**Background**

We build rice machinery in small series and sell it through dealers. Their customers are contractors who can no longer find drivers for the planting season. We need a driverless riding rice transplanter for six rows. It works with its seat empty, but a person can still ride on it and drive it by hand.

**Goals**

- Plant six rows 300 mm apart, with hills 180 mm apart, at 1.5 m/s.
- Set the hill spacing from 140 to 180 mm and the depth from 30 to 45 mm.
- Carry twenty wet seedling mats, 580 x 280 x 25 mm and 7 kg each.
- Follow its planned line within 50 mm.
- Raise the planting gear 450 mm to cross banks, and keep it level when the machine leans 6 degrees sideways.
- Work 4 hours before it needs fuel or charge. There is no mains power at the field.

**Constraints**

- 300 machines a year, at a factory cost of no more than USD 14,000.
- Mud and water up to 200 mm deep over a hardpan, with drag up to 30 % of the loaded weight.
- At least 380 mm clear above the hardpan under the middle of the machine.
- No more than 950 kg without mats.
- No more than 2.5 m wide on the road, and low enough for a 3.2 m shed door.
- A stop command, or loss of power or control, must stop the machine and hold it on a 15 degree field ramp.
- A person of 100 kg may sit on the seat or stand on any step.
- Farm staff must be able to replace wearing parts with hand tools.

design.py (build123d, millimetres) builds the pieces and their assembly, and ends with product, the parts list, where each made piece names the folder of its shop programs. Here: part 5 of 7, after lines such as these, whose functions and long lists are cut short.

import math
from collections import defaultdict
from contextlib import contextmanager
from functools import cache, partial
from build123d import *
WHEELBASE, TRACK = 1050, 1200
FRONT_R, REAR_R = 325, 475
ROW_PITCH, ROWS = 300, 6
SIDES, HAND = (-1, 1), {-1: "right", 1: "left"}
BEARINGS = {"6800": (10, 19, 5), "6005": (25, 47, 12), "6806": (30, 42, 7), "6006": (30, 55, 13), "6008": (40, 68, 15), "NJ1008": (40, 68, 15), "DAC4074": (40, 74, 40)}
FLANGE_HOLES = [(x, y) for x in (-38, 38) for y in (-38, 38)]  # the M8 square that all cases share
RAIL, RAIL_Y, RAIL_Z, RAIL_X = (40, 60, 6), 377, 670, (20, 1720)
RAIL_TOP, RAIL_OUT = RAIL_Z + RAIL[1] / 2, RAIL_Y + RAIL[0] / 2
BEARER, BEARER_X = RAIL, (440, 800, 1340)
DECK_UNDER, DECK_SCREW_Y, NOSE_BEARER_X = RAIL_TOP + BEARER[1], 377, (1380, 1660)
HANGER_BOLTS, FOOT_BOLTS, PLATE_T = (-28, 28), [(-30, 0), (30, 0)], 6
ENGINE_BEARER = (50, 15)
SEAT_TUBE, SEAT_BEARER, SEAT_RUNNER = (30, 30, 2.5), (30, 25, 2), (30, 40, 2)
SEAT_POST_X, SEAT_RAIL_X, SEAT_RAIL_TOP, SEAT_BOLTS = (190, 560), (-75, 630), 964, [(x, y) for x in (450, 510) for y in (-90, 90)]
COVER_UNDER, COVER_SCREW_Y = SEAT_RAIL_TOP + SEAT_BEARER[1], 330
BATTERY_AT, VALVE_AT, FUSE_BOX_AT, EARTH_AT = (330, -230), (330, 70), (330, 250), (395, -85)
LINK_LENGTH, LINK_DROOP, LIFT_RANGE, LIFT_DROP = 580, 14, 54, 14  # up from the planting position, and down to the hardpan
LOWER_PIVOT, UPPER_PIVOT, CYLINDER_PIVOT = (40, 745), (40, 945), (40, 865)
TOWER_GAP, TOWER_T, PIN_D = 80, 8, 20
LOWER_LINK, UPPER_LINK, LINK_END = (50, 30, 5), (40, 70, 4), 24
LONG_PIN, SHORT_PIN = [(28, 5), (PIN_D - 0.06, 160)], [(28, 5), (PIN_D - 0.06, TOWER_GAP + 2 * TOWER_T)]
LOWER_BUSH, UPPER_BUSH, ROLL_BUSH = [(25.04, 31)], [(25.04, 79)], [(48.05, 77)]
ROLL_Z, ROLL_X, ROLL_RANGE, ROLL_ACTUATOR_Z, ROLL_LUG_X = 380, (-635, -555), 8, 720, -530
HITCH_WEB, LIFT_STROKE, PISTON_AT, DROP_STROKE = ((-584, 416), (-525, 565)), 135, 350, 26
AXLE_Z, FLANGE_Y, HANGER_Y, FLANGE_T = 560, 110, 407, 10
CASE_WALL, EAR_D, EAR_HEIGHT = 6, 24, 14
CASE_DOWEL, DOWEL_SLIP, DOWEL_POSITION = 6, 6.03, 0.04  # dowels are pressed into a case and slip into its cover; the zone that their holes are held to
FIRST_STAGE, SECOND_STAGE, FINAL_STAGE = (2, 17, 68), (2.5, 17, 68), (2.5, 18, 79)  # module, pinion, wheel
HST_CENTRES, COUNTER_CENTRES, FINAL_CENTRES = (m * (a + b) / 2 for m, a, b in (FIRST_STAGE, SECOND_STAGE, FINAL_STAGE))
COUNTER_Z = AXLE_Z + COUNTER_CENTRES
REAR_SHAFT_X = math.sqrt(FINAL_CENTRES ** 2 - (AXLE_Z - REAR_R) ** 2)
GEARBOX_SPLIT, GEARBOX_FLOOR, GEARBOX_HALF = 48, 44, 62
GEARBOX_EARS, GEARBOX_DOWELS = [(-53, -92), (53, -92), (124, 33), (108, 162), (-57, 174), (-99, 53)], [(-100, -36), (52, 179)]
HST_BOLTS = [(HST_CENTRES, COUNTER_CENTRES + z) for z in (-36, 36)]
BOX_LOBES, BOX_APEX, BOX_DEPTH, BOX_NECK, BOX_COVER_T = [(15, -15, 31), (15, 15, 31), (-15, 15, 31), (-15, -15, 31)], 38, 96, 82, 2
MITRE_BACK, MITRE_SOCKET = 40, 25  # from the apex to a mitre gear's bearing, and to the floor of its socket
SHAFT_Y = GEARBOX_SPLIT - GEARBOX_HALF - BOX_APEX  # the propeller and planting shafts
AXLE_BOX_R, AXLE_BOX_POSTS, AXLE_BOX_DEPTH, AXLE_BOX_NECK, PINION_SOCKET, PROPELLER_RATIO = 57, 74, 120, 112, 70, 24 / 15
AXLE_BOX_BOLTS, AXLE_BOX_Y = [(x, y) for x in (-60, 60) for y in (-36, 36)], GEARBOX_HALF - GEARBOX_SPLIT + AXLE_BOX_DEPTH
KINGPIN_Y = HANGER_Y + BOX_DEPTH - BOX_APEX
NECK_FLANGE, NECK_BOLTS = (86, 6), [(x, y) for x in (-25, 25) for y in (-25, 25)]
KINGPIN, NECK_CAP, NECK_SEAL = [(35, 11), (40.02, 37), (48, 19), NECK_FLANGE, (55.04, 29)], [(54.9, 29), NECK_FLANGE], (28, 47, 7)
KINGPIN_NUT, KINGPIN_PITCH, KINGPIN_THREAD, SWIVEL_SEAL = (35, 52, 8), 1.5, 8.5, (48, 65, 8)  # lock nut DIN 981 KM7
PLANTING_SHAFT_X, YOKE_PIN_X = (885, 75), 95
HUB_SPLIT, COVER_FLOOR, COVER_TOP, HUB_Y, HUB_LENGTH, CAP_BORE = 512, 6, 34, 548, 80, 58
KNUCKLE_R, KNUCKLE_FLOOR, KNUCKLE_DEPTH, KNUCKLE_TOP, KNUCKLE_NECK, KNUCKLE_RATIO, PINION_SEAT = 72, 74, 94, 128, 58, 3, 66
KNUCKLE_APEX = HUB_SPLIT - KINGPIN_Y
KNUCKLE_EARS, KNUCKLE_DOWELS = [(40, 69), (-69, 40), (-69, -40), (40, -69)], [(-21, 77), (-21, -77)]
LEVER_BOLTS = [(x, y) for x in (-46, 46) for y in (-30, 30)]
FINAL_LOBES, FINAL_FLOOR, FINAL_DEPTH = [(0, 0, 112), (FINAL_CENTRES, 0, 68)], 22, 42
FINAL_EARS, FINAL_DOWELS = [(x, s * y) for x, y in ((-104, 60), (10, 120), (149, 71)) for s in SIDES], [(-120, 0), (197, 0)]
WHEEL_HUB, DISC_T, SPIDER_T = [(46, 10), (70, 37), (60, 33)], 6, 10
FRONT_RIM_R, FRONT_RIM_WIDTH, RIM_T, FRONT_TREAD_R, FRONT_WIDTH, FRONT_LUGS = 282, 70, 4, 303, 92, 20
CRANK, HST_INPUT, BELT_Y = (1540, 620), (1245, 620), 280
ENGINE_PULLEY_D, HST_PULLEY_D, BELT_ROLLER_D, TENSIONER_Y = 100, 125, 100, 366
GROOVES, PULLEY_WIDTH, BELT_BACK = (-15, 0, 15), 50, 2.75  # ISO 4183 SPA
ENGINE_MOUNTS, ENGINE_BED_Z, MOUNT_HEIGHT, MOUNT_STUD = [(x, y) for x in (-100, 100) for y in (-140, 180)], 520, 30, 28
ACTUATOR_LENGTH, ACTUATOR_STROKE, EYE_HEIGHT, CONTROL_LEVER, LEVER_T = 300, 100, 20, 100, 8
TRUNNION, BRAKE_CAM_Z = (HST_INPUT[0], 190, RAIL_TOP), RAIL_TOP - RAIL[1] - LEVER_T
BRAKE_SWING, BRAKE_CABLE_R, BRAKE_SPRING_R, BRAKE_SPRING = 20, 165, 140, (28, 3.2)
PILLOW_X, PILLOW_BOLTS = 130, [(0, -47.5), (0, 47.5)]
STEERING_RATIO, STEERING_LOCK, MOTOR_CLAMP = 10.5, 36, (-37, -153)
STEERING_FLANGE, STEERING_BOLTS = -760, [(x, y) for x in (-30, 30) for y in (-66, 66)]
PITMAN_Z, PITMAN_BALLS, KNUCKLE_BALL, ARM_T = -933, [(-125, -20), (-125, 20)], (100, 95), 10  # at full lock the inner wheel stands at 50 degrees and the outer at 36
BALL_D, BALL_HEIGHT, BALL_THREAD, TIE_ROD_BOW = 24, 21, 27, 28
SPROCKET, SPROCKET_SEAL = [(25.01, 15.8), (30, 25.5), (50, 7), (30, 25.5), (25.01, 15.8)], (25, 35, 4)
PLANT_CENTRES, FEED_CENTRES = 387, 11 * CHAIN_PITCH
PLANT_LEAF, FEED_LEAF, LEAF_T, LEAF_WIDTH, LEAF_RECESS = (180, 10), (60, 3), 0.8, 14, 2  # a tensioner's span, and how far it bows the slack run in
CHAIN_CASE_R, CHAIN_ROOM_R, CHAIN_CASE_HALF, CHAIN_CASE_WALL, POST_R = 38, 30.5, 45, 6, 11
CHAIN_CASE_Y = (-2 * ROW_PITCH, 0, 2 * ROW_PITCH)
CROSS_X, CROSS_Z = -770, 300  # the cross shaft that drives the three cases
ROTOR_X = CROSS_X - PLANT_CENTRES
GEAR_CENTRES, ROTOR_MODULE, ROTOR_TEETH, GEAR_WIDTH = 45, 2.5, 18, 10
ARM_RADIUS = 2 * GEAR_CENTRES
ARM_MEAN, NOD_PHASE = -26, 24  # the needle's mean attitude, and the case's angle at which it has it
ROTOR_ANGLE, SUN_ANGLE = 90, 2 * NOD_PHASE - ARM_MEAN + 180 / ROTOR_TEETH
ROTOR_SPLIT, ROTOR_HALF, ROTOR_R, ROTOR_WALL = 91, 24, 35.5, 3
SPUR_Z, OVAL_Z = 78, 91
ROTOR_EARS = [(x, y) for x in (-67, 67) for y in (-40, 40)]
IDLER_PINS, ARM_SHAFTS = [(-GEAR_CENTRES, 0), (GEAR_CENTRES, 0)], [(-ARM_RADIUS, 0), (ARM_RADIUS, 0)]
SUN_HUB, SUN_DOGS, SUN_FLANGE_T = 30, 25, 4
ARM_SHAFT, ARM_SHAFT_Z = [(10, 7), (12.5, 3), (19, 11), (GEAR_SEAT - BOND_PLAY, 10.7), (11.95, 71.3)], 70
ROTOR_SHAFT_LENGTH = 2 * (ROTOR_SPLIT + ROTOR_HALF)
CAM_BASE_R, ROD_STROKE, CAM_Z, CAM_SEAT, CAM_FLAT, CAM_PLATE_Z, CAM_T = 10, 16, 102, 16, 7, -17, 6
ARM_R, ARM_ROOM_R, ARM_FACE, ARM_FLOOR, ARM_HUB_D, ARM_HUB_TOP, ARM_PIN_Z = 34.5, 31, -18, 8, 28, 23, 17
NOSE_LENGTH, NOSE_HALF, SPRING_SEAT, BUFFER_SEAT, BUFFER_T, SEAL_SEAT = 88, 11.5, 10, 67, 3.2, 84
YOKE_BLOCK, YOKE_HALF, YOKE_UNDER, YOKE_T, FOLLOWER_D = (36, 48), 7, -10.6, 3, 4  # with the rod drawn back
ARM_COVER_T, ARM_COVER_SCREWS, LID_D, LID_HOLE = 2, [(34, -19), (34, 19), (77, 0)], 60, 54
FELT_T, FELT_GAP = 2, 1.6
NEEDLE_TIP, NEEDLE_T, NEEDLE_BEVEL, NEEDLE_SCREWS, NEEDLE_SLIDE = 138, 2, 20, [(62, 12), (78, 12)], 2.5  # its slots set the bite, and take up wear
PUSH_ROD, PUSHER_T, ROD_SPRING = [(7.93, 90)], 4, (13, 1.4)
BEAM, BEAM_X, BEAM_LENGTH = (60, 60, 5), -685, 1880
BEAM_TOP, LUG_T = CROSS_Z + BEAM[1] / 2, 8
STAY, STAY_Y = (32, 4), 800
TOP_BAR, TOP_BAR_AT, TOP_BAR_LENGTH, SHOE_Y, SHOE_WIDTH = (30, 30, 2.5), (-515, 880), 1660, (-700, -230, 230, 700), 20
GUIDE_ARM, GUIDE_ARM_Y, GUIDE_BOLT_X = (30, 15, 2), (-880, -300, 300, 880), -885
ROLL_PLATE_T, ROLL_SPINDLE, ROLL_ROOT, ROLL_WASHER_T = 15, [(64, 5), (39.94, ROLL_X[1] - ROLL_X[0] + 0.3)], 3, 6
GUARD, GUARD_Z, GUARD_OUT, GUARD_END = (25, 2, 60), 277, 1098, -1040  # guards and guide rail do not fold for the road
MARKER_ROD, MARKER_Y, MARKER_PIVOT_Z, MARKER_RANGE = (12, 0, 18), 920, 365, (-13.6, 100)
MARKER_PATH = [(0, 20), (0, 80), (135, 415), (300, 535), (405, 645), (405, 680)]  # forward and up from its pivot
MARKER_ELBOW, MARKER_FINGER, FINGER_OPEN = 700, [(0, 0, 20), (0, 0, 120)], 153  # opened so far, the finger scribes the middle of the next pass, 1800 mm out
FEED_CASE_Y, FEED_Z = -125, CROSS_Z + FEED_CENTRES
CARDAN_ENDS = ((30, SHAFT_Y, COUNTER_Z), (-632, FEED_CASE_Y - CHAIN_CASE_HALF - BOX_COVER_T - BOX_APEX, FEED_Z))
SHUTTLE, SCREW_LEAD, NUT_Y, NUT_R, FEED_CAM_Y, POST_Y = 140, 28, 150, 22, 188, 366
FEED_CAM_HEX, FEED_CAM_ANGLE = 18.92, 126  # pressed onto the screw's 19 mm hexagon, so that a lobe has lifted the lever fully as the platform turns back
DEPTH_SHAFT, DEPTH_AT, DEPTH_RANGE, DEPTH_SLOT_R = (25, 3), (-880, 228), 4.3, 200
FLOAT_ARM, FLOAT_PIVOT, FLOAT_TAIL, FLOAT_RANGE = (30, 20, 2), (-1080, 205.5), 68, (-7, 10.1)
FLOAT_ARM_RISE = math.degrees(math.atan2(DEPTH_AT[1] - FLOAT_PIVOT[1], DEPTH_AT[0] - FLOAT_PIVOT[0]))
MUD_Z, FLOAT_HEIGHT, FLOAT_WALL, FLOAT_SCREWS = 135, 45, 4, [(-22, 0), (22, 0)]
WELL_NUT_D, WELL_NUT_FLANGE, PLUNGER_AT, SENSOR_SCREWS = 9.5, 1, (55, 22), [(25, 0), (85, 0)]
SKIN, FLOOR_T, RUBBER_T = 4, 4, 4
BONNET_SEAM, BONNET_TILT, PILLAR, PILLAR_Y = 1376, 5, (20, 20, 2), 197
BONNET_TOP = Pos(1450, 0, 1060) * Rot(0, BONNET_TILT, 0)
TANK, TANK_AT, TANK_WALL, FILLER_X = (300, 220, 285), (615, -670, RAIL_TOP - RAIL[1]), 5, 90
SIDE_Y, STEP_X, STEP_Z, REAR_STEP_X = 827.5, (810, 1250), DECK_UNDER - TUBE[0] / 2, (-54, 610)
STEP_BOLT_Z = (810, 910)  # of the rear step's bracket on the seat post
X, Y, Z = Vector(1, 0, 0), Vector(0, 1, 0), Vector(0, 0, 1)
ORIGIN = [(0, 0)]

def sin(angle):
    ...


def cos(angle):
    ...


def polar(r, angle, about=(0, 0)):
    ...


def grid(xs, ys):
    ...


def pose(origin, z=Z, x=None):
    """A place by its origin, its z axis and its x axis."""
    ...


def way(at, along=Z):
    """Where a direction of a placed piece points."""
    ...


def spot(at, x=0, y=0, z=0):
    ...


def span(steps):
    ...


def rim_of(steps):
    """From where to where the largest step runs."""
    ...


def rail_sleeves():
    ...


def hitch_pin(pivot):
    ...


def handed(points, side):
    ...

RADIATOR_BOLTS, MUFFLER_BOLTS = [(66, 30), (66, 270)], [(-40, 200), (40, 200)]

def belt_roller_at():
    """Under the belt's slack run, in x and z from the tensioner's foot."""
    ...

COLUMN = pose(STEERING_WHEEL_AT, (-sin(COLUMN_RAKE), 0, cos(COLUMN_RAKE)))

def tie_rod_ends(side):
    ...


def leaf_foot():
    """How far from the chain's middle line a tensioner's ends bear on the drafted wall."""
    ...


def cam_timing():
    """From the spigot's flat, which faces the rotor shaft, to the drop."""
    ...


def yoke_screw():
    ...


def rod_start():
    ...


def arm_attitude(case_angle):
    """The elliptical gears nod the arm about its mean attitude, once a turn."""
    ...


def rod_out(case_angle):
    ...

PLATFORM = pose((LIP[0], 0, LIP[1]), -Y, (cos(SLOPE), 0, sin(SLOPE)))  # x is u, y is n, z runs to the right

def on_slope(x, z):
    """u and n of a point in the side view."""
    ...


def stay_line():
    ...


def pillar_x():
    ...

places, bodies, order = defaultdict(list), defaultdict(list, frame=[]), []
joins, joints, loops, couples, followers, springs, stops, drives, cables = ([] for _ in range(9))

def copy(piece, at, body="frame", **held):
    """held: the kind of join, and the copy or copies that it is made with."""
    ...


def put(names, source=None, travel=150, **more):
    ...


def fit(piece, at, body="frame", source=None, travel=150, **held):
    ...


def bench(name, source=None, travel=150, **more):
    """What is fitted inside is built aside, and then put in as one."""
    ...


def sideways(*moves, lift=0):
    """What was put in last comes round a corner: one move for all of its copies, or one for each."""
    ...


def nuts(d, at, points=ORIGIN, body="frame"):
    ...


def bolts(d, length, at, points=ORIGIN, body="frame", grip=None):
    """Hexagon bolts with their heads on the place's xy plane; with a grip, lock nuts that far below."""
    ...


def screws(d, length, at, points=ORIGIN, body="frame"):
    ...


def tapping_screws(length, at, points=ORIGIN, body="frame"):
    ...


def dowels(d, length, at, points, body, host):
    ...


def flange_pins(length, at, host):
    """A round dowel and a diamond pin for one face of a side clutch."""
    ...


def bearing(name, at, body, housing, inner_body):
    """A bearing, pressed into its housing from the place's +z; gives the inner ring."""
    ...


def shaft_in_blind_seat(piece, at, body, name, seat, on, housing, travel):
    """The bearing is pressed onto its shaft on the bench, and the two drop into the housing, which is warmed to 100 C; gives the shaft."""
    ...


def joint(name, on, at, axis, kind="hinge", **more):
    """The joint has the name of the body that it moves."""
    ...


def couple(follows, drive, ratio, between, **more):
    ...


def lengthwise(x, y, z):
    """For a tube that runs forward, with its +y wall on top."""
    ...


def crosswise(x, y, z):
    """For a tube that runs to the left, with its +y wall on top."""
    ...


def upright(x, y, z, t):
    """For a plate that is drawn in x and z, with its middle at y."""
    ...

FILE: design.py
def frame():
    rails = put([copy("Frame rail", lengthwise(RAIL_X[0], s * RAIL_Y, RAIL_Z)) for s in SIDES])
    for s, rail in zip(SIDES, rails):
        put([copy(piece, pose((x, s * RAIL_OUT, RAIL_Z), Y * -s), weld=rail) for piece, _, xs in rail_sleeves() for x in xs], Y * s, 50)
    level, top = RAIL_TOP + BEARER[1] / 2, SEAT_RAIL_TOP
    members = [fit("Cross member", crosswise(x, -RAIL_OUT, level), source=Z, weld=rails) for x in BEARER_X]
    rear = fit("Rear cross member", crosswise(PILLOW_X, -RAIL_OUT, level), source=Z, weld=rails)
    fit("Equipment tray", Pos(BATTERY_AT[0], 0, RAIL_TOP), source=Z, weld=rails)
    hangers, seat_rails = [], []
    for s, rail in zip(SIDES, rails):
        fit("Nose bearer", lengthwise(NOSE_BEARER_X[0], s * RAIL_Y, level), source=Z, weld=rail)
        hangers.append(fit("Engine hanger", upright(CRANK[0], s * (RAIL_OUT + PLATE_T / 2), ENGINE_BED_Z, PLATE_T), source=Y * s, weld=rail))
        posts = [fit(piece, pose((x, s * RAIL_Y, RAIL_TOP), Z, Y), source=Z, weld=rail) for piece, x in zip(("Step post", "Seat post"), SEAT_POST_X)]
        put([copy("Middle sleeve", pose((SEAT_POST_X[0] - SEAT_TUBE[1] / 2, s * RAIL_Y, z), X), weld=posts[0]) for z in STEP_BOLT_Z], X, 50)
        seat_rails.append(fit("Seat rail", lengthwise(SEAT_RAIL_X[0], s * RAIL_Y, top - SEAT_TUBE[1] / 2), source=Z, weld=posts))
        put([copy("Middle sleeve", Pos(x, s * RAIL_Y, top - SEAT_TUBE[1]), weld=seat_rails[-1]) for x in REAR_STEP_X], Z, 50)
    for x, _ in ENGINE_MOUNTS[::2]:
        fit("Engine bearer", crosswise(CRANK[0] + x, -RAIL_OUT, ENGINE_BED_Z - ENGINE_BEARER[1] / 2), source=-Z, weld=hangers)
    bearers = [fit("Seat bearer", crosswise(x, -RAIL_OUT, top + SEAT_BEARER[1] / 2), source=Z, weld=seat_rails) for x in SEAT_POST_X]
    for s in SIDES:
        fit("Tower plate", upright(LOWER_PIVOT[0], s * (TOWER_GAP + TOWER_T) / 2, LOWER_PIVOT[1], TOWER_T), source=-X, travel=250, weld=[rear, bearers[0]])
        runner = fit("Seat runner", lengthwise(SEAT_POST_X[0] - 15, SEAT_BOLTS[s > 0][1], COVER_UNDER + SEAT_RUNNER[1] / 2), source=Z, weld=bearers)
        put([copy("Long sleeve", Pos(*at, COVER_UNDER), weld=runner) for at in SEAT_BOLTS[s > 0::2]], Z, 50)
        post = fit("Bonnet post", Pos(BEARER_X[2], s * PILLAR_Y, DECK_UNDER), source=Z, weld=members[2])
        fit("Post cap", BONNET_TOP * Pos(pillar_x(), s * PILLAR_Y, -SKIN - PLATE_T), source=Z, weld=post)
    fit("Steering bracket", COLUMN * Pos(0, 0, STEERING_FLANGE - PLATE_T), source=-Z, travel=100, weld=members[2])
    fit("Speed anchor", pose(Vector(TRUNNION) + (-ACTUATOR_LENGTH, CONTROL_LEVER, 0), Z, Y), source=Z, weld=rails[1])
    fit("Brake anchor", pose((REAR_SHAFT_X + ACTUATOR_LENGTH, GEARBOX_SPLIT + CONTROL_LEVER, BRAKE_CAM_Z), Z, Y), source=-Z, weld=rails[1])
    fit("Tank shelf", Pos(TANK_AT) * Pos(0, 0, -PLATE_T), source=-Z, weld=rails[0])


def link_pin(at, steps, body):
    half = steps[1][1] / 2
    fit("Long pin" if steps is LONG_PIN else "Short pin", pose((at[0], -half - steps[0][1], at[1]), Y), body, -Y, 170)
    fit("Wide washer", pose((at[0], half, at[1]), Y), body, Y, 20)
    bolts(8, 20, pose((at[0], half + 2, at[1]), Y), body=body)


def lift_linkage():
    """A parallelogram; the cylinder shortens its diagonal to lift."""
    along, up = Vector(-cos(LINK_DROOP), 0, -sin(LINK_DROOP)), Vector(-sin(LINK_DROOP), 0, cos(LINK_DROOP))
    point = lambda p, y=0: Vector(p[0], y, p[1])
    low, high = hitch_pin(LOWER_PIVOT), hitch_pin(UPPER_PIVOT)
    joint("lift", "frame", point(LOWER_PIVOT), Y, range=[-LIFT_DROP, LIFT_RANGE])
    joint("upper link", "frame", point(UPPER_PIVOT), Y)
    joint("hitch", "lift", point(low), Y)
    loops.append({"between": ["upper link", "hitch"], "at": point(high), "axis": Y})

    def bushes(piece, steps, pivot, y, body, host):
        put([copy(piece, pose(point(p, y - span(steps) / 2), Y), body, press=host) for p in (pivot, hitch_pin(pivot))], Y * (y or 1), 90)

    with bench("lower links", along, 100):
        ys = [s * (TOWER_GAP / 2 + TOWER_T + 16) for s in SIDES]
        links = put([copy("Lower link", pose(point(LOWER_PIVOT, y) - along * LINK_END, along, up), "lift") for y in ys])
        fit("Link tie", pose(point(LOWER_PIVOT) + along * 330 - up * LOWER_LINK[0] / 2, -up), "lift", -up, 30, weld=links)
        for y, host in zip(ys, links):
            bushes("Lower bush", LOWER_BUSH, LOWER_PIVOT, y, "lift", host)
    link_pin(LOWER_PIVOT, LONG_PIN, "frame")
    with bench("top link", along, 100):
        bushes("Upper bush", UPPER_BUSH, UPPER_PIVOT, 0, "upper link", fit("Upper link", pose(point(UPPER_PIVOT) - along * LINK_END, along, up), "upper link"))
    link_pin(UPPER_PIVOT, SHORT_PIN, "frame")
    stroke = point(low) - point(CYLINDER_PIVOT)
    at = pose(point(CYLINDER_PIVOT), Y, stroke)
    joint("cylinder", "frame", at.position, Y)
    joint("piston", "cylinder", spot(at, PISTON_AT), stroke, "slide", range=[DROP_STROKE - LIFT_STROKE, DROP_STROKE])
    loops.append({"between": ["piston", "hitch"], "at": point(low), "axis": Y})
    ram = put([copy("Lift cylinder", at, "cylinder"), copy("Piston rod", at, "piston")], -X, 100)
    drives.append({"joint": "lift", "by": ram, "rated": 1800, "peak": 1950, "speed": 18, "brake": True})  # 20.6 kN on its shortest lever, 95 mm
    link_pin(CYLINDER_PIVOT, SHORT_PIN, "frame")
    with bench("hitch", -X, 100):
        housing = fit("Roll housing", pose((ROLL_X[0], 0, ROLL_Z), X), "hitch")
        plates = [fit("Hitch plate", upright(low[0], s * (TOWER_GAP + TOWER_T) / 2, low[1], TOWER_T), "hitch", Y * s, 30, weld=housing) for s in SIDES]
        rise = (point(HITCH_WEB[1]) - point(HITCH_WEB[0])).normalized()
        fit("Hitch web", pose(point(HITCH_WEB[0]), rise.cross(Y), rise), "hitch", rise.cross(Y), 80, weld=plates)
        fit("Hitch ear", pose((ROLL_LUG_X, TOWER_GAP / 2 + TOWER_T + 42, ROLL_ACTUATOR_Z), -X), "hitch", Y, 30, weld=plates[1])
        fit("Roll bush", pose((ROLL_X[0] + ROLL_ROOT, 0, ROLL_Z), X), "hitch", X, 100, press=housing)
    link_pin(low, LONG_PIN, "hitch")
    link_pin(high, SHORT_PIN, "hitch")


FLIP = Rot(180, 0, 0)


def bevel_box(apex, closed, neck, bodies_, turns, gears=("Through mitre gear", "Mitre gear"), on="frame", capped=True):
    """A bevel box with its two gears in bearings. closed, neck: where its floor and its neck point; bodies_, turns: those of the main and the neck gear."""
    apex, at = Vector(apex), pose(Vector(apex) - closed * BOX_APEX, closed, neck)
    box = fit("Bevel box", at, on)
    main_ring = bearing("6006", pose(apex + closed * (MITRE_BACK + 13), -closed), on, box, bodies_[0])
    main_gear = fit(gears[0], pose(apex, closed, turns[0]), bodies_[0], -closed, 110, press=main_ring)
    neck_gear = put(copy(gears[1], pose(apex, neck, turns[1]), bodies_[1]), path=[(neck + closed) * -10.2, neck * -12, closed * -90])
    joins.append([bearing("6006", pose(apex + neck * MITRE_BACK, neck), on, box, bodies_[1]), neck_gear, "press"])
    if capped:
        cap = fit("Neck cap", pose(apex + neck * (MITRE_BACK + 13), neck, closed), on, neck, 40)
        fit("Neck seal", pose(apex + neck * (BOX_NECK - 2), neck), on, neck, 20, press=cap)
        bolts(6, 16, pose(apex + neck * (BOX_NECK + NECK_FLANGE[1]), neck, closed), NECK_BOLTS, on)
    return box, main_gear, neck_gear


def axle_box(x, neck, crown, body, turn):
    """The bevel gearbox at one end of the propeller shaft; gives its crown gear and its pinion."""
    apex = Vector(x, SHAFT_Y, AXLE_Z)
    at = pose(apex, -Y, neck)
    unit = put([copy("Axle bevel box", at), copy(crown, pose(apex, -Y, turn), body), copy("Propeller pinion", pose(apex, neck, Z), "propeller shaft")], -Y)
    bolts(8, 90, at * Pos(0, 0, AXLE_BOX_POSTS - BOX_APEX), AXLE_BOX_BOLTS)
    return unit[1:]


def actuator(name, on, anchor, eye, axis, moves, piece="Actuator"):
    """A linear actuator on two shoulder screws, between an anchor on one body and an eye on another."""
    anchor, eye = Vector(anchor), Vector(eye)
    at = pose(anchor, axis, eye - anchor)
    case, rod = joint(name + " actuator", on, spot(at, z=10), axis), name + " rod"
    joint(rod, case, spot(at, 190, 0, 10), eye - anchor, "slide", range=[-ACTUATOR_STROKE / 2, ACTUATOR_STROKE / 2])
    unit = put([copy(piece, at, case), copy(piece + " rod", at, rod)], axis, 15)
    for point, body in ((anchor, on), (eye, moves)):
        fit("Shoulder screw", pose(point, axis), body, axis, 32)
        if (name, body) == ("brake", "frame"):
            sideways(X * 250)
    loops.append({"between": [rod, moves], "at": spot(at, ACTUATOR_LENGTH, 0, 10), "axis": axis})
    return unit


def axle_arm(x, side):
    out, (piece, inner) = Y * side, ("Axle tube", FLANGE_Y) if side > 0 else ("Short axle tube", AXLE_BOX_Y)
    at = lambda y: pose((x, side * y, AXLE_Z), out, Z)
    with bench(f"axle arm {len(places['Axle hanger']) + 1}", out, 400):
        tube = fit(piece, at(inner + FLANGE_T))
        fit("Axle flange", at(inner), "frame", -out, 30, weld=tube)
        hanger = fit("Axle hanger", at(HANGER_Y - FLANGE_T), "frame", out, 30, weld=tube)
    bolts(8, 25, at(inner + FLANGE_T), FLANGE_HOLES)
    return hanger


def gearbox():
    at = lambda y, z=AXLE_Z, out=Y, x=WHEELBASE, turn=Z: pose((x, GEARBOX_SPLIT + y, z), out, turn)
    shafts, seat = ((AXLE_Z, "front axle"), (COUNTER_Z, "countershaft")), GEARBOX_FLOOR + 13
    for z, body in shafts:
        joint(body, "frame", at(0, z).position, Y)
    left = fit("Left gearbox half", at(0, turn=X))
    ring = bearing("6006", at(seat, out=-Y), "frame", left, "front axle")
    wheel = shaft_in_blind_seat("Counter wheel", at(20, COUNTER_Z), "countershaft", "6006", at(seat, COUNTER_Z, -Y), "frame", left, 150)
    cage = fit("Differential", at(-seat), "front axle", -Y, press=ring)
    axle_wheel = fit("Axle wheel", at(-39), "front axle", -Y)
    fit("Circlip", at(-40.8), "front axle", -Y, snap=cage)
    pinion = fit("Counter pinion", at(-seat, COUNTER_Z), "countershaft", -Y)
    dowels(CASE_DOWEL, 16, at(9, out=-Y, turn=X), GEARBOX_DOWELS, "frame", left)
    with bench("gearbox cover", -Y):
        right = fit("Right gearbox half", at(0, out=-Y, turn=X))
        for (z, body), shaft in zip(shafts, (cage, pinion)):
            joins.append([bearing("6006", at(-seat, z), "frame", right, body), shaft, "press"])
    bolts(8, 30, at(-EAR_HEIGHT, out=-Y, turn=X), GEARBOX_EARS)
    couple("countershaft", "front axle", -SECOND_STAGE[2] / SECOND_STAGE[1], [pinion, axle_wheel])
    fit("Countershaft", at(seat, COUNTER_Z, -Y), "countershaft", -Y)

    take_off, apex = joint("take-off", "frame", (WHEELBASE - 60, SHAFT_Y, COUNTER_Z), X), Vector(WHEELBASE, SHAFT_Y, COUNTER_Z)
    with bench("take-off box", -Y):
        _, main, neck = bevel_box(apex, -Y, -X, ("countershaft", take_off), (Z, Z), capped=False)
        rearward = pose(apex, -X, Z)
        clutch = put([copy("Planting clutch", rearward), copy("Clutch input", rearward, take_off), copy("Clutch output", rearward, "planting shaft")], -X, 80)
        bolts(6, 130, rearward * Pos(0, 0, 200), NECK_BOLTS)
    fit("Box cover", pose((WHEELBASE, -FLANGE_Y, COUNTER_Z), -Y), "frame", -Y, 30)
    bolts(8, 110, pose((WHEELBASE, -FLANGE_Y - 2, COUNTER_Z), -Y), FLANGE_HOLES)
    couple(take_off, "countershaft", -1, [neck, main], unit=True)
    drives.append({"joint": "planting", "by": clutch[::2], "rated": 60, "peak": 90, "speed": 1650})
    couple("front axle", "propeller shaft", -1 / PROPELLER_RATIO, axle_box(WHEELBASE, -X, "Front crown gear", "front axle", Z), unit=True)
    for side, shaft in zip(SIDES, ("Right half shaft", "Left half shaft")):
        fit(shaft, at(side * 12.2, out=Y * side), "front axle", Y * side, 200)
        axle_arm(WHEELBASE, side)

    output = joint("hst output", "frame", (WHEELBASE + HST_CENTRES, FLANGE_Y + 20, COUNTER_Z), Y)
    joint("hst input", "frame", (HST_INPUT[0], 230, HST_INPUT[1]), Y)
    joint("speed lever", "frame", Vector(TRUNNION) - Z * 20, Z, range=[-23, 23])
    with bench("hst", Y, 100):
        motor_end = at(19, COUNTER_Z, x=WHEELBASE + HST_CENTRES, turn=X)
        unit = put([copy("HST", Pos(WHEELBASE, 0, AXLE_Z)), copy("HST output shaft", motor_end, output),
                    copy("HST input shaft", pose((HST_INPUT[0], 205, HST_INPUT[1]), Y), "hst input"), copy("HST trunnion", Pos(TRUNNION), "speed lever")])
        fit("HST pulley", pose((HST_INPUT[0], BELT_Y, HST_INPUT[1]), Y), "hst input", Y, 60, press=unit[2])
        hst_pinion = fit("HST pinion", motor_end, output, -Y, 40)
        fit("Wide washer", motor_end * FLIP, output, -Y, 20)
        bolts(8, 20, motor_end * Pos(0, 0, -2) * FLIP, body=output)
    bolts(8, 110, pose((WHEELBASE, FLANGE_Y + 96, AXLE_Z), Y), handed(HST_BOLTS, 1))
    couple(output, "countershaft", -FIRST_STAGE[2] / FIRST_STAGE[1], [hst_pinion, wheel])
    drives.append({"joint": "right rear wheel", "by": unit[:2], "rated": 1500, "peak": 1750, "speed": 200, "brake": True})  # both rear wheels; at the peak the side clutches slip


def hub_cover(piece, at, body, wheel, gear_, ears, dowel_ears, case, pinion=None):
    """The cover on the wheel's side, with its seal and bearings."""
    dowels(CASE_DOWEL, 16, at * Pos(0, 0, -9), dowel_ears, body, case)
    with bench(f"cover of {wheel}", way(at), 80):
        cover = fit(piece, at, body)
        fit("Mud seal", at * Pos(0, 0, COVER_TOP - 12), body, -way(at), 40, press=cover)
        joins.append([bearing("NJ1008" if pinion else "6008", at * Pos(0, 0, COVER_FLOOR + 15) * FLIP, body, cover, wheel), gear_, "press"])
        if pinion:
            joins.append([bearing("6006", at * Pos(FINAL_CENTRES, 0, COVER_FLOOR + 13) * FLIP, body, cover, "rear cross shaft"), pinion, "press"])
    bolts(8, 20, at * Pos(0, 0, COVER_FLOOR + 2), ears, body)

def front_final_drive(side):
    """A bevel pair above the kingpin and one below it drive the wheel."""
    out, hand, top, hub = Y * side, HAND[side], Vector(WHEELBASE, side * KINGPIN_Y, AXLE_Z), Vector(WHEELBASE, side * KINGPIN_Y, FRONT_R)
    swivel = hub + Z * (KNUCKLE_TOP - BEARINGS["DAC4074"][2])
    shaft, knuckle = joint(hand + " kingpin shaft", "frame", top - Z * 46, Z), joint(hand + " kingpin", "frame", swivel + Z * 20, Z)
    wheel = joint(hand + " front wheel", knuckle, hub, Y)
    with bench(hand + " kingpin head", out, 60):
        box, main, neck = bevel_box(top, -out, -Z, ("front axle", shaft), (Z, X), ("Mitre gear",) * 2, capped=False)
        tip = swivel - Z * KINGPIN_NUT[2]
        kingpin = fit("Kingpin", Pos(tip), "frame", -Z, 50, press=box)
        bolts(6, 16, pose(tip + Z * rim_of(KINGPIN)[0], -Z), NECK_BOLTS)
        with bench(hand + " knuckle lever", -Z, 80):
            lever = fit("Knuckle lever", pose(hub + Z * (KNUCKLE_TOP + ARM_T * (side < 0)), Z * side), knuckle)
            fit("Swivel seal", Pos(hub + Z * (KNUCKLE_TOP + ARM_T - SWIVEL_SEAL[2])), knuckle, Z, 20, press=lever)
        race = put([copy("Outer ring DAC4074", Pos(swivel), knuckle), copy("Inner ring DAC4074", Pos(swivel), press=kingpin)], -Z, 60)[0]
        fit("Kingpin nut", Pos(tip), "frame", -Z, 20)
    fit("Box lid", pose(top + out * BOX_APEX, out), "frame", out, 30)
    bolts(8, 120, pose((WHEELBASE, side * (HANGER_Y - FLANGE_T), AXLE_Z), -out), FLANGE_HOLES)
    split = hub + out * KNUCKLE_APEX
    with bench(hand + " knuckle", -Z, 180):
        case = fit("Knuckle", pose(split, -out, Z), knuckle, press=race)
        pinion_ring = bearing("6006", Pos(hub + Z * PINION_SEAT), knuckle, case, shaft)
        crown_ring = bearing("6008", pose(split - out * (KNUCKLE_FLOOR + 15), out), knuckle, case, wheel)
        pinion = put(copy("Bevel pinion", Pos(hub), shaft, press=pinion_ring), path=[Z * -30, out * 90])
        crown = fit("Crown wheel", pose(hub, out, -Z), wheel, out, press=crown_ring)
        hub_cover("Knuckle cover", pose(split, out, Z), knuckle, wheel, crown, KNUCKLE_EARS, KNUCKLE_DOWELS, case)
        fit("Kingpin shaft", Pos(hub + Z * 55.2), shaft, Z)
    bolts(8, 25, Pos(hub + Z * (KNUCKLE_TOP + ARM_T)), LEVER_BOLTS, knuckle)
    sideways(*[X * 3 * x for x, _ in LEVER_BOLTS])
    couple(shaft, "front axle", -side, [neck, main], unit=True)
    couple(wheel, shaft, -side / KNUCKLE_RATIO, [crown, pinion], unit=True)


def rear_axle():
    centre = Vector(REAR_SHAFT_X, 0, AXLE_Z)
    shaft, down = joint("rear cross shaft", "frame", centre, Y), Vector(0, 0, REAR_R) - centre
    joint("brake lever", "frame", (REAR_SHAFT_X, GEARBOX_SPLIT, BRAKE_CAM_Z - 20), Z, range=[-BRAKE_SWING, 0])
    put([copy("Brake", Pos(centre + Y * GEARBOX_SPLIT)), copy("Brake hub", pose(centre + Y * GEARBOX_SPLIT, Y, down), shaft), copy("Brake cam", Pos(REAR_SHAFT_X, GEARBOX_SPLIT, BRAKE_CAM_Z), "brake lever")])
    couple("propeller shaft", shaft, PROPELLER_RATIO, axle_box(REAR_SHAFT_X, X, "Rear crown gear", shaft, down)[::-1], unit=True)
    fit("Rear cross shaft", pose(centre - Y * (HANGER_Y + 30), Y, down), shaft, Y, 600)
    for side in SIDES:
        out, split = Y * side, Vector(0, side * HUB_SPLIT, REAR_R)
        wheel = joint(HAND[side] + " rear wheel", "frame", split, Y)
        hanger = axle_arm(REAR_SHAFT_X, side)
        flange_pins(20, pose(centre + out * (HANGER_Y - FLANGE_T), out, Z), hanger)
        with bench(HAND[side] + " final drive", out):
            inward = pose(split, -out, -down)
            case = fit("Final case", inward)
            rings = [bearing("NJ1008", inward * Pos(0, 0, FINAL_FLOOR + 15) * FLIP, "frame", case, wheel), bearing("6006", inward * Pos(FINAL_CENTRES, 0, FINAL_FLOOR + 13) * FLIP, "frame", case, shaft)]
            big = fit("Final wheel", pose(split - out * (FINAL_FLOOR + 15), out, down), wheel, out, press=rings[0])
            small = fit("Final pinion", pose(centre + out * (HUB_SPLIT - FINAL_FLOOR - 13), out, down), shaft, out, press=rings[1])
            hub_cover("Final cover", pose(split, out, -down), "frame", wheel, big, FINAL_EARS, FINAL_DOWELS, case, small)
            flange_pins(28, inward * Pos(FINAL_CENTRES, 0, FINAL_DEPTH - 18), case)
            # near full lock a cable from the pitman arm frees the inner wheel; both clutches are drawn engaged
            clutch = put([copy("Side clutch", pose(centre + out * HANGER_Y, out)), copy("Side clutch hub", pose(centre + out * HANGER_Y, out, down), shaft)], -out, 80)[0]
            flange = pose(centre + out * (HUB_SPLIT - FINAL_DEPTH - 10), -out, down)
            bolts(8, 25, flange, FLANGE_HOLES)
            sideways(*[way(flange, Vector(p)) * 4 for p in FLANGE_HOLES])
        bolts(8, 20, pose(centre + out * (HANGER_Y - FLANGE_T), -out), FLANGE_HOLES)
        ratio = -FINAL_STAGE[2] / FINAL_STAGE[1]
        couple(*((shaft, wheel, ratio, [small, big]) if side < 0 else (wheel, shaft, 1 / ratio, [big, small])))


def power_train():
    with bench("power train", -Z, 400):
        gearbox()
        for side in SIDES:
            front_final_drive(side)
        joint("propeller shaft", "frame", (WHEELBASE / 2, SHAFT_Y, AXLE_Z), X)
        fit("Propeller shaft", pose((WHEELBASE - PINION_SOCKET - 0.25, SHAFT_Y, AXLE_Z), -X, Z), "propeller shaft", -X)
        with bench("rear axle", -X):
            rear_axle()
    for x in (REAR_SHAFT_X, WHEELBASE):
        for side in SIDES:
            bolts(12, 70, pose((x, side * HANGER_Y, RAIL_Z), Y * side), grid(HANGER_BOLTS, [0]), grip=FLANGE_T + RAIL[0])
    pillow = Vector(PILLOW_X, SHAFT_Y, COUNTER_Z)
    joint("planting shaft", "frame", pillow, X)
    fit("Planting shaft", pose((PLANTING_SHAFT_X[0], SHAFT_Y, COUNTER_Z), -X, Z), "planting shaft", -X, 900)
    put([copy("Pillow block", Pos(pillow)), copy("Pillow insert", pose(pillow, X, Z), "planting shaft")], -X)
    bolts(10, 90, Pos(PILLOW_X, SHAFT_Y, DECK_UNDER), PILLOW_BOLTS, grip=RAIL[1] + 14)
    for lever, at, anchor in (("speed", Vector(TRUNNION), -X), ("brake", Vector(REAR_SHAFT_X, GEARBOX_SPLIT, BRAKE_CAM_Z), X)):
        fit("Control lever" if lever == "speed" else "Brake lever", pose(at, Z, Y), lever + " lever", Z, 30)
        nuts(10, Pos(at + Z * LEVER_T), body=lever + " lever")
        eye = at + Y * CONTROL_LEVER + Z * LEVER_T
        drives.append({"joint": lever + " lever", "by": actuator(lever, "frame", eye + anchor * ACTUATOR_LENGTH, eye, Z, lever + " lever"), "rated": 45, "peak": 50, "speed": 11})
    # the spring applies the brake with 200 N; the actuator holds it off against 290 N for as long as its clutch has current
    ends = [[body, Vector(REAR_SHAFT_X + x, GEARBOX_SPLIT + BRAKE_SPRING_R, BRAKE_CAM_Z + LEVER_T + EYE_HEIGHT - BRAKE_SPRING[1] / 2)] for body, x in (("brake lever", 0), ("frame", ACTUATOR_LENGTH))]
    springs.append({"copy": put(copy("Brake spring", Pos(ends[0][1])), path=[X * 400, Z * -200]), "from": ends[1], "to": ends[0]})
    for body, end in ends:
        fit("Shoulder screw", Pos(end.X, end.Y, BRAKE_CAM_Z + LEVER_T), body, Z, 32)
    sideways(X * 250)


def engine():
    at, bed = Pos(CRANK[0], 0, CRANK[1]), Pos(CRANK[0], 0, ENGINE_BED_Z)
    put([copy("Engine mount", bed * Pos(*p)) for p in ENGINE_MOUNTS], Z, 80)
    nuts(10, bed * Pos(0, 0, -ENGINE_BEARER[1]) * FLIP, [(x, -y) for x, y in ENGINE_MOUNTS])
    foot = bed * Pos(ENGINE_MOUNTS[0][0], TENSIONER_Y)
    roller = foot * upright(belt_roller_at()[0], BELT_Y - TENSIONER_Y, belt_roller_at()[1], PULLEY_WIDTH)
    put([copy("Belt tensioner", foot), copy("Belt roller", roller, joint("belt roller", "frame", spot(roller, z=PULLEY_WIDTH / 2), Y))], path=[Vector(0, -30, 5), Vector(15, 0, 45), Vector(60, 0, 40), Z * 300])
    bolts(10, 40, foot * Pos(0, 0, 10), grip=10 + ENGINE_BEARER[1])
    crank = joint("crankshaft", "frame", (CRANK[0], 200, CRANK[1]), Y)
    with bench("engine", path=[Z * 48, X * 62, Z * 400]):
        unit = put([copy("Engine", at), copy("Crankshaft", at * pose((0, 150, 0), Y), crank)])
        wheels = ["HST pulley-1", fit("Engine pulley", at * pose((0, BELT_Y, 0), Y), crank, Y, 60, press=unit[1])]
        fit("Radiator", at, "frame", -Y, 60)
        bolts(8, 20, at * pose((0, -180, 0), -Y), RADIATOR_BOLTS)
        fit("Muffler", at, "frame", X, 80)
        bolts(8, 20, at * pose((90, 0, 0), X), MUFFLER_BOLTS)
    nuts(10, bed * Pos(0, 0, MOUNT_HEIGHT + 8), ENGINE_MOUNTS)
    sideways(X * -60, Vector(-34, -120, 0), X * 60, X * 60)
    for y in GROOVES:  # endless belts, laid on with the tensioner held back
        couple("hst input", crank, None, wheels, belt=put(copy("Drive belt", at * pose((0, BELT_Y + y, 0), -Y)), in_place="wound"))
    drives.append({"joint": crank, "by": unit, "rated": 43, "peak": 48, "speed": 19200})


def steering_gear():
    axis = way(COLUMN)
    joint("steering", "frame", spot(COLUMN, z=-800), axis, range=[-STEERING_LOCK, STEERING_LOCK])
    joint("steering wheel", "frame", spot(COLUMN, z=-300), axis)
    unit = put([copy("Steering unit", COLUMN), copy("Steering column", COLUMN, "steering wheel"), copy("Steering output", COLUMN, "steering")], axis, 300)
    couple("steering wheel", "steering", -STEERING_RATIO, unit[1:], unit=True)
    bolts(8, 30, COLUMN * Pos(0, 0, STEERING_FLANGE + 12), STEERING_BOLTS, grip=18)
    fit("Pitman arm", COLUMN * Pos(0, 0, PITMAN_Z), "steering", -axis, 40)
    fit("Hub washer", COLUMN * Pos(0, 0, PITMAN_Z) * FLIP, "steering", -axis, 40)
    bolts(12, 25, COLUMN * Pos(0, 0, PITMAN_Z - 3) * FLIP, body="steering")
    for side in SIDES:
        (inner, outer), knuckle = tie_rod_ends(side), HAND[side] + " kingpin"
        along = (outer - inner).normalized()
        rod, up = joint(HAND[side] + " tie rod", "steering", inner, along, "ball"), Z + axis
        for at, body in ((pose(inner, axis), "steering"), (Pos(outer), knuckle)):
            fit("Ball stud", at, body, way(at), BALL_THREAD + 2)
            nuts(12, at * Pos(0, 0, -BALL_HEIGHT - ARM_T) * FLIP, body=body)
        fit("Tie rod", pose(outer if side > 0 else inner, up - along * up.dot(along), along * -side), rod, Z, 20)
        loops.append({"between": [rod, knuckle], "at": outer, "axis": Z, "type": "ball"})


def road_wheels():
    for side in SIDES:
        out = Y * side
        for end, x, r, inner in (("front", WHEELBASE, FRONT_R, HUB_SPLIT - KNUCKLE_FLOOR - 15), ("rear", 0, REAR_R, HUB_SPLIT - FINAL_FLOOR - 15)):
            body, at = f"{HAND[side]} {end} wheel", lambda y, turn=-Z: pose((x, side * y, r), out, turn)
            flats = -Z if end == "front" else Vector(-REAR_SHAFT_X, 0, REAR_R - AXLE_Z)
            fit(end.title() + " wheel shaft", at(inner, flats), body, out, 220)
            fit("Hub washer", at(inner) * FLIP, body, -out, 20)
            bolts(12, 25, at(inner - 3) * FLIP, body=body)
            case, carrier = ("Knuckle", HAND[side] + " kingpin") if end == "front" else ("Final case", "frame")
            fit("Grease cap", at(inner - 5) * FLIP, carrier, -out, 20, press=f"{case}-{SIDES.index(side) + 1}")
            with bench(body, path=[out * (HUB_LENGTH + 5), Z * -600]):
                hub = fit("Wheel hub", at(HUB_Y, flats), body)
                if end == "front":
                    web = fit("Front disc", at(HUB_Y + span(WHEEL_HUB[:2])), body, out, 50, weld=hub)
                    rim = fit("Front rim", at((TRACK - FRONT_RIM_WIDTH) / 2), body, out, 100, weld=web)
                else:
                    web = fit("Rear spider", at((TRACK - SPIDER_T) / 2), body, out, 50, weld=hub)
                    rim = fit("Rear hoop", at(TRACK / 2), body, out, 100, weld=web)
                put(copy(end.title() + " tyre", at(TRACK / 2), body, overmould=rim), in_place="poured")  # pressed and cured in a mould
            fit("Hub washer", at(HUB_Y + HUB_LENGTH), body, out, 20)
            bolts(12, 25, at(HUB_Y + HUB_LENGTH + 3), body=body)


def planting_arm(name, at, side, case_angle, shaft, cam):
    """at: on the arm shaft, in the row, x along the push rod. The cam cocks the spring, which shoots the rod out onto its buffer; one screw frees the rod."""
    rod, out, up = name + " rod", rod_out(case_angle), -side
    along, mouth = (lambda x: at * pose((x, 0, 0), X, Y * up)), way(at, -Z)
    with bench(name, way(at), 60):
        arm = fit("Planting arm", at, name)
        fit("Rod seal", along(SEAL_SEAT), name, way(at, X), 80, press=arm)
        fit("Rod buffer", along(BUFFER_SEAT - BUFFER_T), name, mouth, 40, glue=arm)
        spring = fit("Lower rod spring" if out else "Upper rod spring", along(SPRING_SEAT), name, mouth, 40)
        yoke = fit("Rod yoke", at * Pos(out, 0, 0), rod, mouth, 40)
        with bench(rod, way(at, X), 70):
            push_rod = fit("Push rod", along(rod_start() + out), rod)
            fit("Pusher", along(rod_start() + out + span(PUSH_ROD) - PUSHER_T), rod, way(at, X), 20, weld=push_rod)
        screws(4, 16, at * Pos(out, 0, YOKE_UNDER) * FLIP, yoke_screw(), rod)
        fit("Arm cover", at * Pos(0, 0, ARM_FACE - ARM_COVER_T), name, mouth, 20)
        screws(4, 10, at * Pos(0, 0, ARM_FACE - ARM_COVER_T) * FLIP, ARM_COVER_SCREWS, name)
        fit("Needle", at * pose((0, up * (NOSE_HALF + NEEDLE_T / 2) + NEEDLE_T / 2, 0), -Y), name, way(at, Y * up), 40)
        screws(4, 10, at * pose((0, up * (NOSE_HALF + NEEDLE_T), 0), Y * up), [(x, -up * z) for x, z in NEEDLE_SCREWS], name)
    fit("Hard dowel 4x28", at * pose((0, -ARM_HUB_D / 2 * up, ARM_PIN_Z), Y * up), name, way(at, Y * up), 33, press=[arm, shaft])
    joint(rod, name, spot(at, (BUFFER_SEAT + SEAL_SEAT) / 2), way(at, X), "slide", range=[-out, ROD_STROKE - out])
    followers.append({"joint": rod, "between": [yoke, cam], "toward": 1})
    springs.append({"copy": spring, "from": [name, spot(at, SPRING_SEAT)], "to": [rod, spot(at, YOKE_BLOCK[0] + out)]})


def rotary_case(row, y, side, rotor, flange):
    """The sun stands still; each idler carries an elliptical gear that drives the like gear on an arm shaft."""
    out = Y * side

    def at(z, radius=0, angle=ROTOR_ANGLE, turn=None):
        x, height = polar(radius, angle, (ROTOR_X, CROSS_Z))
        turn = angle if turn is None else turn
        return pose((x, y + side * z, height), out, (cos(turn), 0, sin(turn)))

    def lying(z, t, radius, angle, turn):
        """A flat piece that shows the same face to the right in every row."""
        return at(z, radius, angle, turn) if side < 0 else at(z + t, radius, angle, turn) * FLIP

    arms, lead = [], NOD_PHASE - ARM_MEAN
    with bench(f"rotary case {row}", out, 100):
        inner = fit("Inner rotor case", at(ROTOR_SPLIT) * FLIP, rotor)
        ring = bearing("6806", at(SPUR_Z - 8), rotor, inner, "levelling")
        sun = fit("Sun gear", at(CHAIN_CASE_HALF, turn=SUN_ANGLE), "levelling", out, 70, press=[ring, flange])
        dowels(8, 45, at(ROTOR_SPLIT - ROTOR_HALF + 1), IDLER_PINS, rotor, inner)
        for end, angle in (("a", ROTOR_ANGLE), ("b", ROTOR_ANGLE + 180)):
            idler, arm, idler_turn = f"idler {row}{end}", f"arm {row}{end}", 2 * angle - NOD_PHASE - lead
            planet_turn = arm_attitude(angle)
            spur_gear = fit("Idler gear", at(SPUR_Z, GEAR_CENTRES, angle, idler_turn), idler, out, 50)
            oval = fit("Oval gear", lying(OVAL_Z, GEAR_WIDTH, GEAR_CENTRES, angle, idler_turn + lead), idler, out, 50, glue=spur_gear)
            shaft = shaft_in_blind_seat("Arm shaft", at(ARM_SHAFT_Z, ARM_RADIUS, angle, planet_turn), arm, "6800", at(SPUR_Z - 6, ARM_RADIUS, angle), rotor, inner, 60)
            planet = fit("Oval gear", lying(OVAL_Z, GEAR_WIDTH, ARM_RADIUS, angle, planet_turn + lead), arm, out, 100, glue=shaft)
            joint(idler, rotor, at(SPUR_Z + 10, GEAR_CENTRES, angle).position, Y)
            joint(arm, rotor, at(CAM_Z + 20, ARM_RADIUS, angle).position, Y)
            couple(idler, rotor, 1, [spur_gear, sun])
            followers.append({"joint": arm, "between": [planet, oval], "pushed": True})  # a gear mesh whose ratio changes through the turn
            arms.append((arm, angle, shaft))
        with bench(f"rotor lid {row}", out, 100):
            outer = fit("Outer rotor case", at(ROTOR_SPLIT), rotor)
            cams = [fit("Cam", at(CAM_Z, ARM_RADIUS, angle, angle + 180), rotor, out, 30, press=outer) for _, angle, _ in arms]
            plates = [fit("Cam plate", lying(ROW_PITCH / 2 + CAM_PLATE_Z, CAM_T, ARM_RADIUS, angle, angle + 180 + cam_timing()), rotor, out, 30, glue=cam) for (_, angle, _), cam in zip(arms, cams)]
        screws(5, 20, at(ROTOR_SPLIT + 10), ROTOR_EARS, rotor)
        for (arm, angle, shaft), cam, plate in zip(arms, cams, plates):
            fit("Felt ring", at(ROW_PITCH / 2 + ARM_FACE - ARM_COVER_T - FELT_GAP, ARM_RADIUS, angle), rotor, out, 50, glue=cam)
            planting_arm(arm, at(ROW_PITCH / 2, ARM_RADIUS, angle, arm_attitude(angle)), side, angle, shaft, plate)
    fit("Wide washer", at(ROTOR_SHAFT_LENGTH / 2), rotor, out, 80)
    bolts(8, 20, at(ROTOR_SHAFT_LENGTH / 2 + 2), body=rotor)


def chain_drive(half, chain_piece, leaf, at, centres, first, second, sealed):
    """A closed case: two sprockets in bearings, their chain and its tensioner. at: the middle of the first sprocket, z along +y. sealed: where a shaft leaves into the open."""
    ends = ((0, first), (centres, second))
    case = fit(half, at * FLIP, "levelling")
    rings = [bearing("6005", at * Pos(x, 0, -41), "levelling", case, body) for x, body in ends]
    wheels = [fit("Sprocket", pose(spot(at, x, 0, -span(SPROCKET) / 2), Y, Z), body, Y, 60, press=ring) for (x, body), ring in zip(ends, rings)]
    band = put(copy(chain_piece, at, "levelling"), in_place="opened")
    fit(leaf, at * Pos(centres / 2, -leaf_foot(), -LEAF_WIDTH / 2), "levelling", Y, 30)
    with bench(f"{half} {len(places[half])}", Y, 60):
        lid = fit(half, at, "levelling")
        for (x, body), wheel in zip(ends, wheels):
            joins.append([bearing("6005", at * Pos(x, 0, 41) * FLIP, "levelling", lid, body), wheel, "press"])
    for host, face in ((case, at * FLIP), (lid, at)):
        put([copy("Sprocket seal", face * Pos(x, 0, 41), "levelling", press=host) for x in sealed], way(face), 20)
    couple(second, first, None, wheels[::-1], belt=band)


def planting_case(k, y):
    rotor = joint(f"rotor {k + 1}", "levelling", (ROTOR_X, y, CROSS_Z), Y)
    chain_drive("Chain case half", "Planting chain", "Chain tensioner", pose((CROSS_X, y, CROSS_Z), Y, -X), PLANT_CENTRES, "cross shaft", rotor, [0])
    flanges = [fit("Sun flange", upright(ROTOR_X, y + s * (CHAIN_CASE_HALF + SUN_FLANGE_T / 2), CROSS_Z, SUN_FLANGE_T), "levelling", Y * s, 30) for s in SIDES]
    grip = 2 * (CHAIN_CASE_HALF + SUN_FLANGE_T)
    bolts(8, 110, pose((ROTOR_X, y - grip / 2, CROSS_Z), -Y), FLANGE_HOLES, "levelling", grip)
    fit("Rotor shaft", pose((ROTOR_X, y - ROTOR_SHAFT_LENGTH / 2, CROSS_Z), Y, Z), rotor, Y, 200)
    for s, flange in zip(SIDES, flanges):
        rotary_case(2 * k + (3 + s) // 2, y, s, rotor, flange)


def lug_side(y):
    """The middle case is bolted from the left, since the feed case stands on its right."""
    return 1 if y else -1


def float_arm_at(y):
    return Pos(FLOAT_PIVOT[0], y, FLOAT_PIVOT[1]) * Rot(0, -FLOAT_ARM_RISE, 0)


def unit_frame():
    """The welded beam with all that stands on it, and the depth shaft that is captive in its hangers."""
    weld_on = lambda piece, at, source, host: fit(piece, at, "levelling", source, 60, weld=host)
    beam, front = fit("Planting beam", crosswise(BEAM_X, -BEAM_LENGTH / 2, CROSS_Z), "levelling"), BEAM_X + BEAM[0] / 2
    for y in (*CHAIN_CASE_Y, FEED_CASE_Y):
        weld_on("Case lug", upright(CROSS_X, y + lug_side(y) * (CHAIN_CASE_HALF + LUG_T / 2), CROSS_Z, LUG_T), -X, beam)
    hangers = [weld_on("Shaft hanger", upright(DEPTH_AT[0], s * POST_Y, DEPTH_AT[1], LUG_T), -X, beam) for s in SIDES]
    for y in GUIDE_ARM_Y:
        weld_on("Guide arm", lengthwise(GUIDE_BOLT_X - 50, y, BEAM_TOP + GUIDE_ARM[1] / 2), Z, beam)
    weld_on("Roll spindle", pose((front + ROLL_PLATE_T, 0, ROLL_Z), X), X, weld_on("Roll plate", pose((front, 0, ROLL_Z), X), X, beam))
    stays = [weld_on("Stay", pose((BEAM_X, s * STAY_Y, BEAM_TOP), stay_line()), Z, beam) for s in SIDES]
    bar = weld_on("Top bar", crosswise(TOP_BAR_AT[0], -TOP_BAR_LENGTH / 2, TOP_BAR_AT[1]), Z, stays)
    weld_on("Roll lug", pose((ROLL_LUG_X - LEVER_T, TOWER_GAP / 2 + TOWER_T + 42 + ACTUATOR_LENGTH, ROLL_ACTUATOR_Z), X), -X, bar)
    for s in SIDES:
        weld_on("Side guard", pose((front + GUARD[0] / 2, s * GUARD_OUT, GUARD_Z), Z * s), X, beam)
        weld_on("Marker plate", pose((BEAM_X - 2 * PLATE_T, s * MARKER_Y, MARKER_PIVOT_Z), X, -Z), Z, beam)
        weld_on("Marker rest", pose((BEAM_X - (1 + s) * PLATE_T / 2, s * MARKER_Y, MARKER_PIVOT_Z), X * s, Y * s), Z, beam)
    axis, slope = Vector(DEPTH_AT[0], 0, DEPTH_AT[1]), way(PLATFORM, X)
    depth = joint("depth", "levelling", axis, Y, range=[-DEPTH_RANGE, DEPTH_RANGE], holds_by=["Clamp lever-1", hangers[0]])
    lever = fit("Depth lever", pose(axis - Y * (POST_Y - LUG_T / 2), Y, slope), depth, Y, 20)
    shaft = fit("Depth shaft", pose(axis - Y * (CHAIN_CASE_Y[2] + 25), Y), depth, Y, 1600, weld=lever)
    for y in CHAIN_CASE_Y:
        fit("Float arm", float_arm_at(y) * lengthwise(-FLOAT_TAIL, 0, 0), depth, -X, 40, weld=shaft)
    fit("Clamp lever", pose(axis - Y * (POST_Y + LUG_T / 2) + slope * DEPTH_SLOT_R, -Y, slope), depth, -Y, 30)
    put([copy("Tube plug", pose((GUARD_END, s * GUARD_OUT, GUARD_Z), -X), "levelling", press=f"Side guard-{k + 1}") for k, s in enumerate(SIDES)], -X, 30)
    for s in SIDES:
        fit("Shaft plug", pose(axis + Y * s * (CHAIN_CASE_Y[2] + 25), Y * s), depth, Y * s, 30, press=shaft)
        fit("Beam plug", pose((BEAM_X, s * BEAM_LENGTH / 2, CROSS_Z), Y * s), "levelling", Y * s, 30, press=beam)
    return hangers


def feed_drive(hanger):
    """The planting shaft turns the feed screw through a bevel pair, and a chain takes the drive down to the cross shaft."""
    apex = Vector(CROSS_X, *CARDAN_ENDS[1][1:])
    joint("planting", "levelling", apex + X * 46, X, after={"lift": 0, "levelling": 0})
    screw = joint("feed screw", "levelling", (CROSS_X, NUT_Y, FEED_Z), Y)
    fit("Flanged bush", pose((CROSS_X, POST_Y - LUG_T / 2, FEED_Z), -Y), "levelling", -Y, 20, press=hanger)
    with bench("feed case", path=[Y * -20, Z * 200]):
        chain_drive("Feed case half", "Feed chain", "Feed chain tensioner", pose((CROSS_X, FEED_CASE_Y, FEED_Z), Y, -Z), FEED_CENTRES, screw, "cross shaft", [0, FEED_CENTRES])
        fit("Box plate", pose((CROSS_X, FEED_CASE_Y - CHAIN_CASE_HALF, FEED_Z), -Y), "levelling", -Y, 30)
        with bench("feed box", -Y):
            _, main, neck = bevel_box(apex, -Y, X, (screw, "planting"), (Z, Z), on="levelling")
        bolts(8, 200, pose(apex - Y * (BOX_DEPTH - BOX_APEX), -Y), FLANGE_HOLES, "levelling", BOX_DEPTH + BOX_COVER_T + 2 * CHAIN_CASE_HALF)
        with bench("screw and cams", Y, 200):
            unit = put([copy("Feed nut", PLATFORM * Pos(*on_slope(CROSS_X, FEED_Z), -NUT_Y), "shuttle"), copy("Feed screw", pose((CROSS_X, NUT_Y, FEED_Z), Y, Z), screw)])
            cams = [fit("Feed cam", pose((CROSS_X, NUT_Y + s * FEED_CAM_Y - PLATE_T / 2, FEED_Z), Y, (cos(FEED_CAM_ANGLE), 0, sin(FEED_CAM_ANGLE))), screw, Y * s, 240, press=unit[1]) for s in SIDES]
    bolts(8, 100, pose((CROSS_X, FEED_CASE_Y - CHAIN_CASE_HALF, CROSS_Z), -Y), FLANGE_HOLES, "levelling")
    couple(screw, "planting", 1, [main, neck], unit=True)
    couple("shuttle", screw, SCREW_LEAD / 360, unit, unit=True)  # one stroke of the crossed groove, which turns the nut back at each end
    followers.append({"joint": "mat feed", "between": ["Dowel 10x120-1", *cams], "toward": -1})
    return neck


def cardan_shaft(gear_):
    front, rear = (Vector(p) for p in CARDAN_ENDS)
    along = (rear - front).normalized()
    level = Z.cross(along).normalized()
    joint("front cross", "planting shaft", front, Z)
    joint("cardan tube", "front cross", front, level)
    joint("cardan bar", "cardan tube", front + along * 420, along, "slide", range=[-170, 80])
    joint("rear cross", "cardan bar", rear, level)
    loops.extend({"between": ["rear cross", "planting"], "at": rear + Z * 24 * s, "axis": Z} for s in SIDES)
    put([copy("Front yoke", pose(front, X, Z), "planting shaft"), copy("Cardan cross", pose(front, level.cross(Z), level), "front cross"), copy("Cardan tube", pose(front, along, level), "cardan tube"),
         copy("Cardan bar", pose(rear, -along, level), "cardan bar"), copy("Cardan cross", pose(rear, level.cross(Z), level), "rear cross"), copy("Rear yoke", pose(rear, -X, Z), "planting", press=gear_)], X, 80)


def floats():
    top = MUD_Z + FLOAT_HEIGHT
    for k, y in enumerate(CHAIN_CASE_Y):
        pivot = Vector(FLOAT_PIVOT[0], y, FLOAT_PIVOT[1])
        body = joint(f"float {k + 1}", "depth", pivot, -Y, range=list(FLOAT_RANGE), holds_by="load")  # the mud carries it; lifted, it hangs on its stop
        with bench(body, -Z, 80):
            hull_ = fit("Float", Pos(pivot), body)
            put([copy("Well nut", Pos(pivot.X + x, y, top), body, press=hull_) for x, _ in FLOAT_SCREWS], Z, 50)
            fit("Float bracket", pose((pivot.X, y, top + WELL_NUT_FLANGE), Z, Y), body, Z, 50)
            screws(5, 16, Pos(pivot.X, y, top + WELL_NUT_FLANGE + 2), FLOAT_SCREWS, body)
        fit("Pivot screw", pose(pivot - Y * 18.25, -Y), "depth", -Y, 50)
        nuts(6, pose(pivot + Y * 18.25, Y), body="depth")
        stops.extend({"joint": body, "at": at, "between": [hull_, stop]} for at, stop in zip(FLOAT_RANGE, (f"Float arm-{k + 1}", "Depth shaft-1")))
    # the middle float feels the mud for the lift valve
    sensor_at = float_arm_at(0) * Pos(0, 0, FLOAT_ARM[1] / 2)
    plunger = joint("sensor plunger", "depth", spot(sensor_at, *PLUNGER_AT, 2), way(sensor_at), "slide", range=[-8, 11])
    unit = put([copy("Float sensor", sensor_at, "depth"), copy("Sensor plunger", sensor_at * Pos(*PLUNGER_AT), plunger)], Z, 60)
    tapping_screws(13, sensor_at * Pos(0, 0, 4), SENSOR_SCREWS, "depth")
    followers.append({"joint": plunger, "between": [unit[1], "Float-2"], "toward": -1})


def line_markers():
    """Each swings from its stay out onto its rest, and its finger unfolds. Both are set by hand against the friction of their pivots, not by the lift."""
    for k, s in enumerate(SIDES, 1):
        pivot, body, finger = Vector(BEAM_X, s * MARKER_Y, MARKER_PIVOT_Z), HAND[s] + " marker", HAND[s] + " marker finger"
        elbow = pivot + (MARKER_ROD[0] + MARKER_PATH[-1][0], 0, MARKER_ELBOW)
        with bench(body, Y * s, 100):
            eye = fit("Marker plate", pose(pivot - X * PLATE_T, X, Z), body)
            rod = fit("Line marker", pose(pivot + X * MARKER_ROD[0] / 2, -Y), body, X, 30, weld=eye)
            cheeks = [fit("Marker plate", pose(elbow, X, -Z), body, X, 30, weld=rod)]
            with bench(finger, X, 30):
                cheeks.append(fit("Marker plate", pose(elbow + X * PLATE_T, X, -Z), finger))
                hanging = pose(elbow + X * (2 * PLATE_T + MARKER_ROD[0] / 2), -Z)
                push_on("Marker tip", hanging, MARKER_FINGER, 30, fit("Marker finger", hanging, finger, X, 30, weld=cheeks[1]), finger)
            bolts(8, 25, pose(elbow + X * 2 * PLATE_T, X), ORIGIN, body, 2 * PLATE_T)
        bolts(8, 25, pose(pivot, X), ORIGIN, "levelling", 2 * PLATE_T)
        joint(body, "levelling", pivot - X * PLATE_T / 2, X * -s, range=list(MARKER_RANGE), holds_by=[eye, f"Marker plate-{k}"])
        joint(finger, body, elbow + X * 1.5 * PLATE_T, X * s, holds_by=cheeks, after={body: 60})
        stops.extend({"joint": body, "at": at, "between": pair} for at, pair in zip(MARKER_RANGE, ([rod, f"Stay-{k}"], [eye, f"Marker rest-{k}"])))
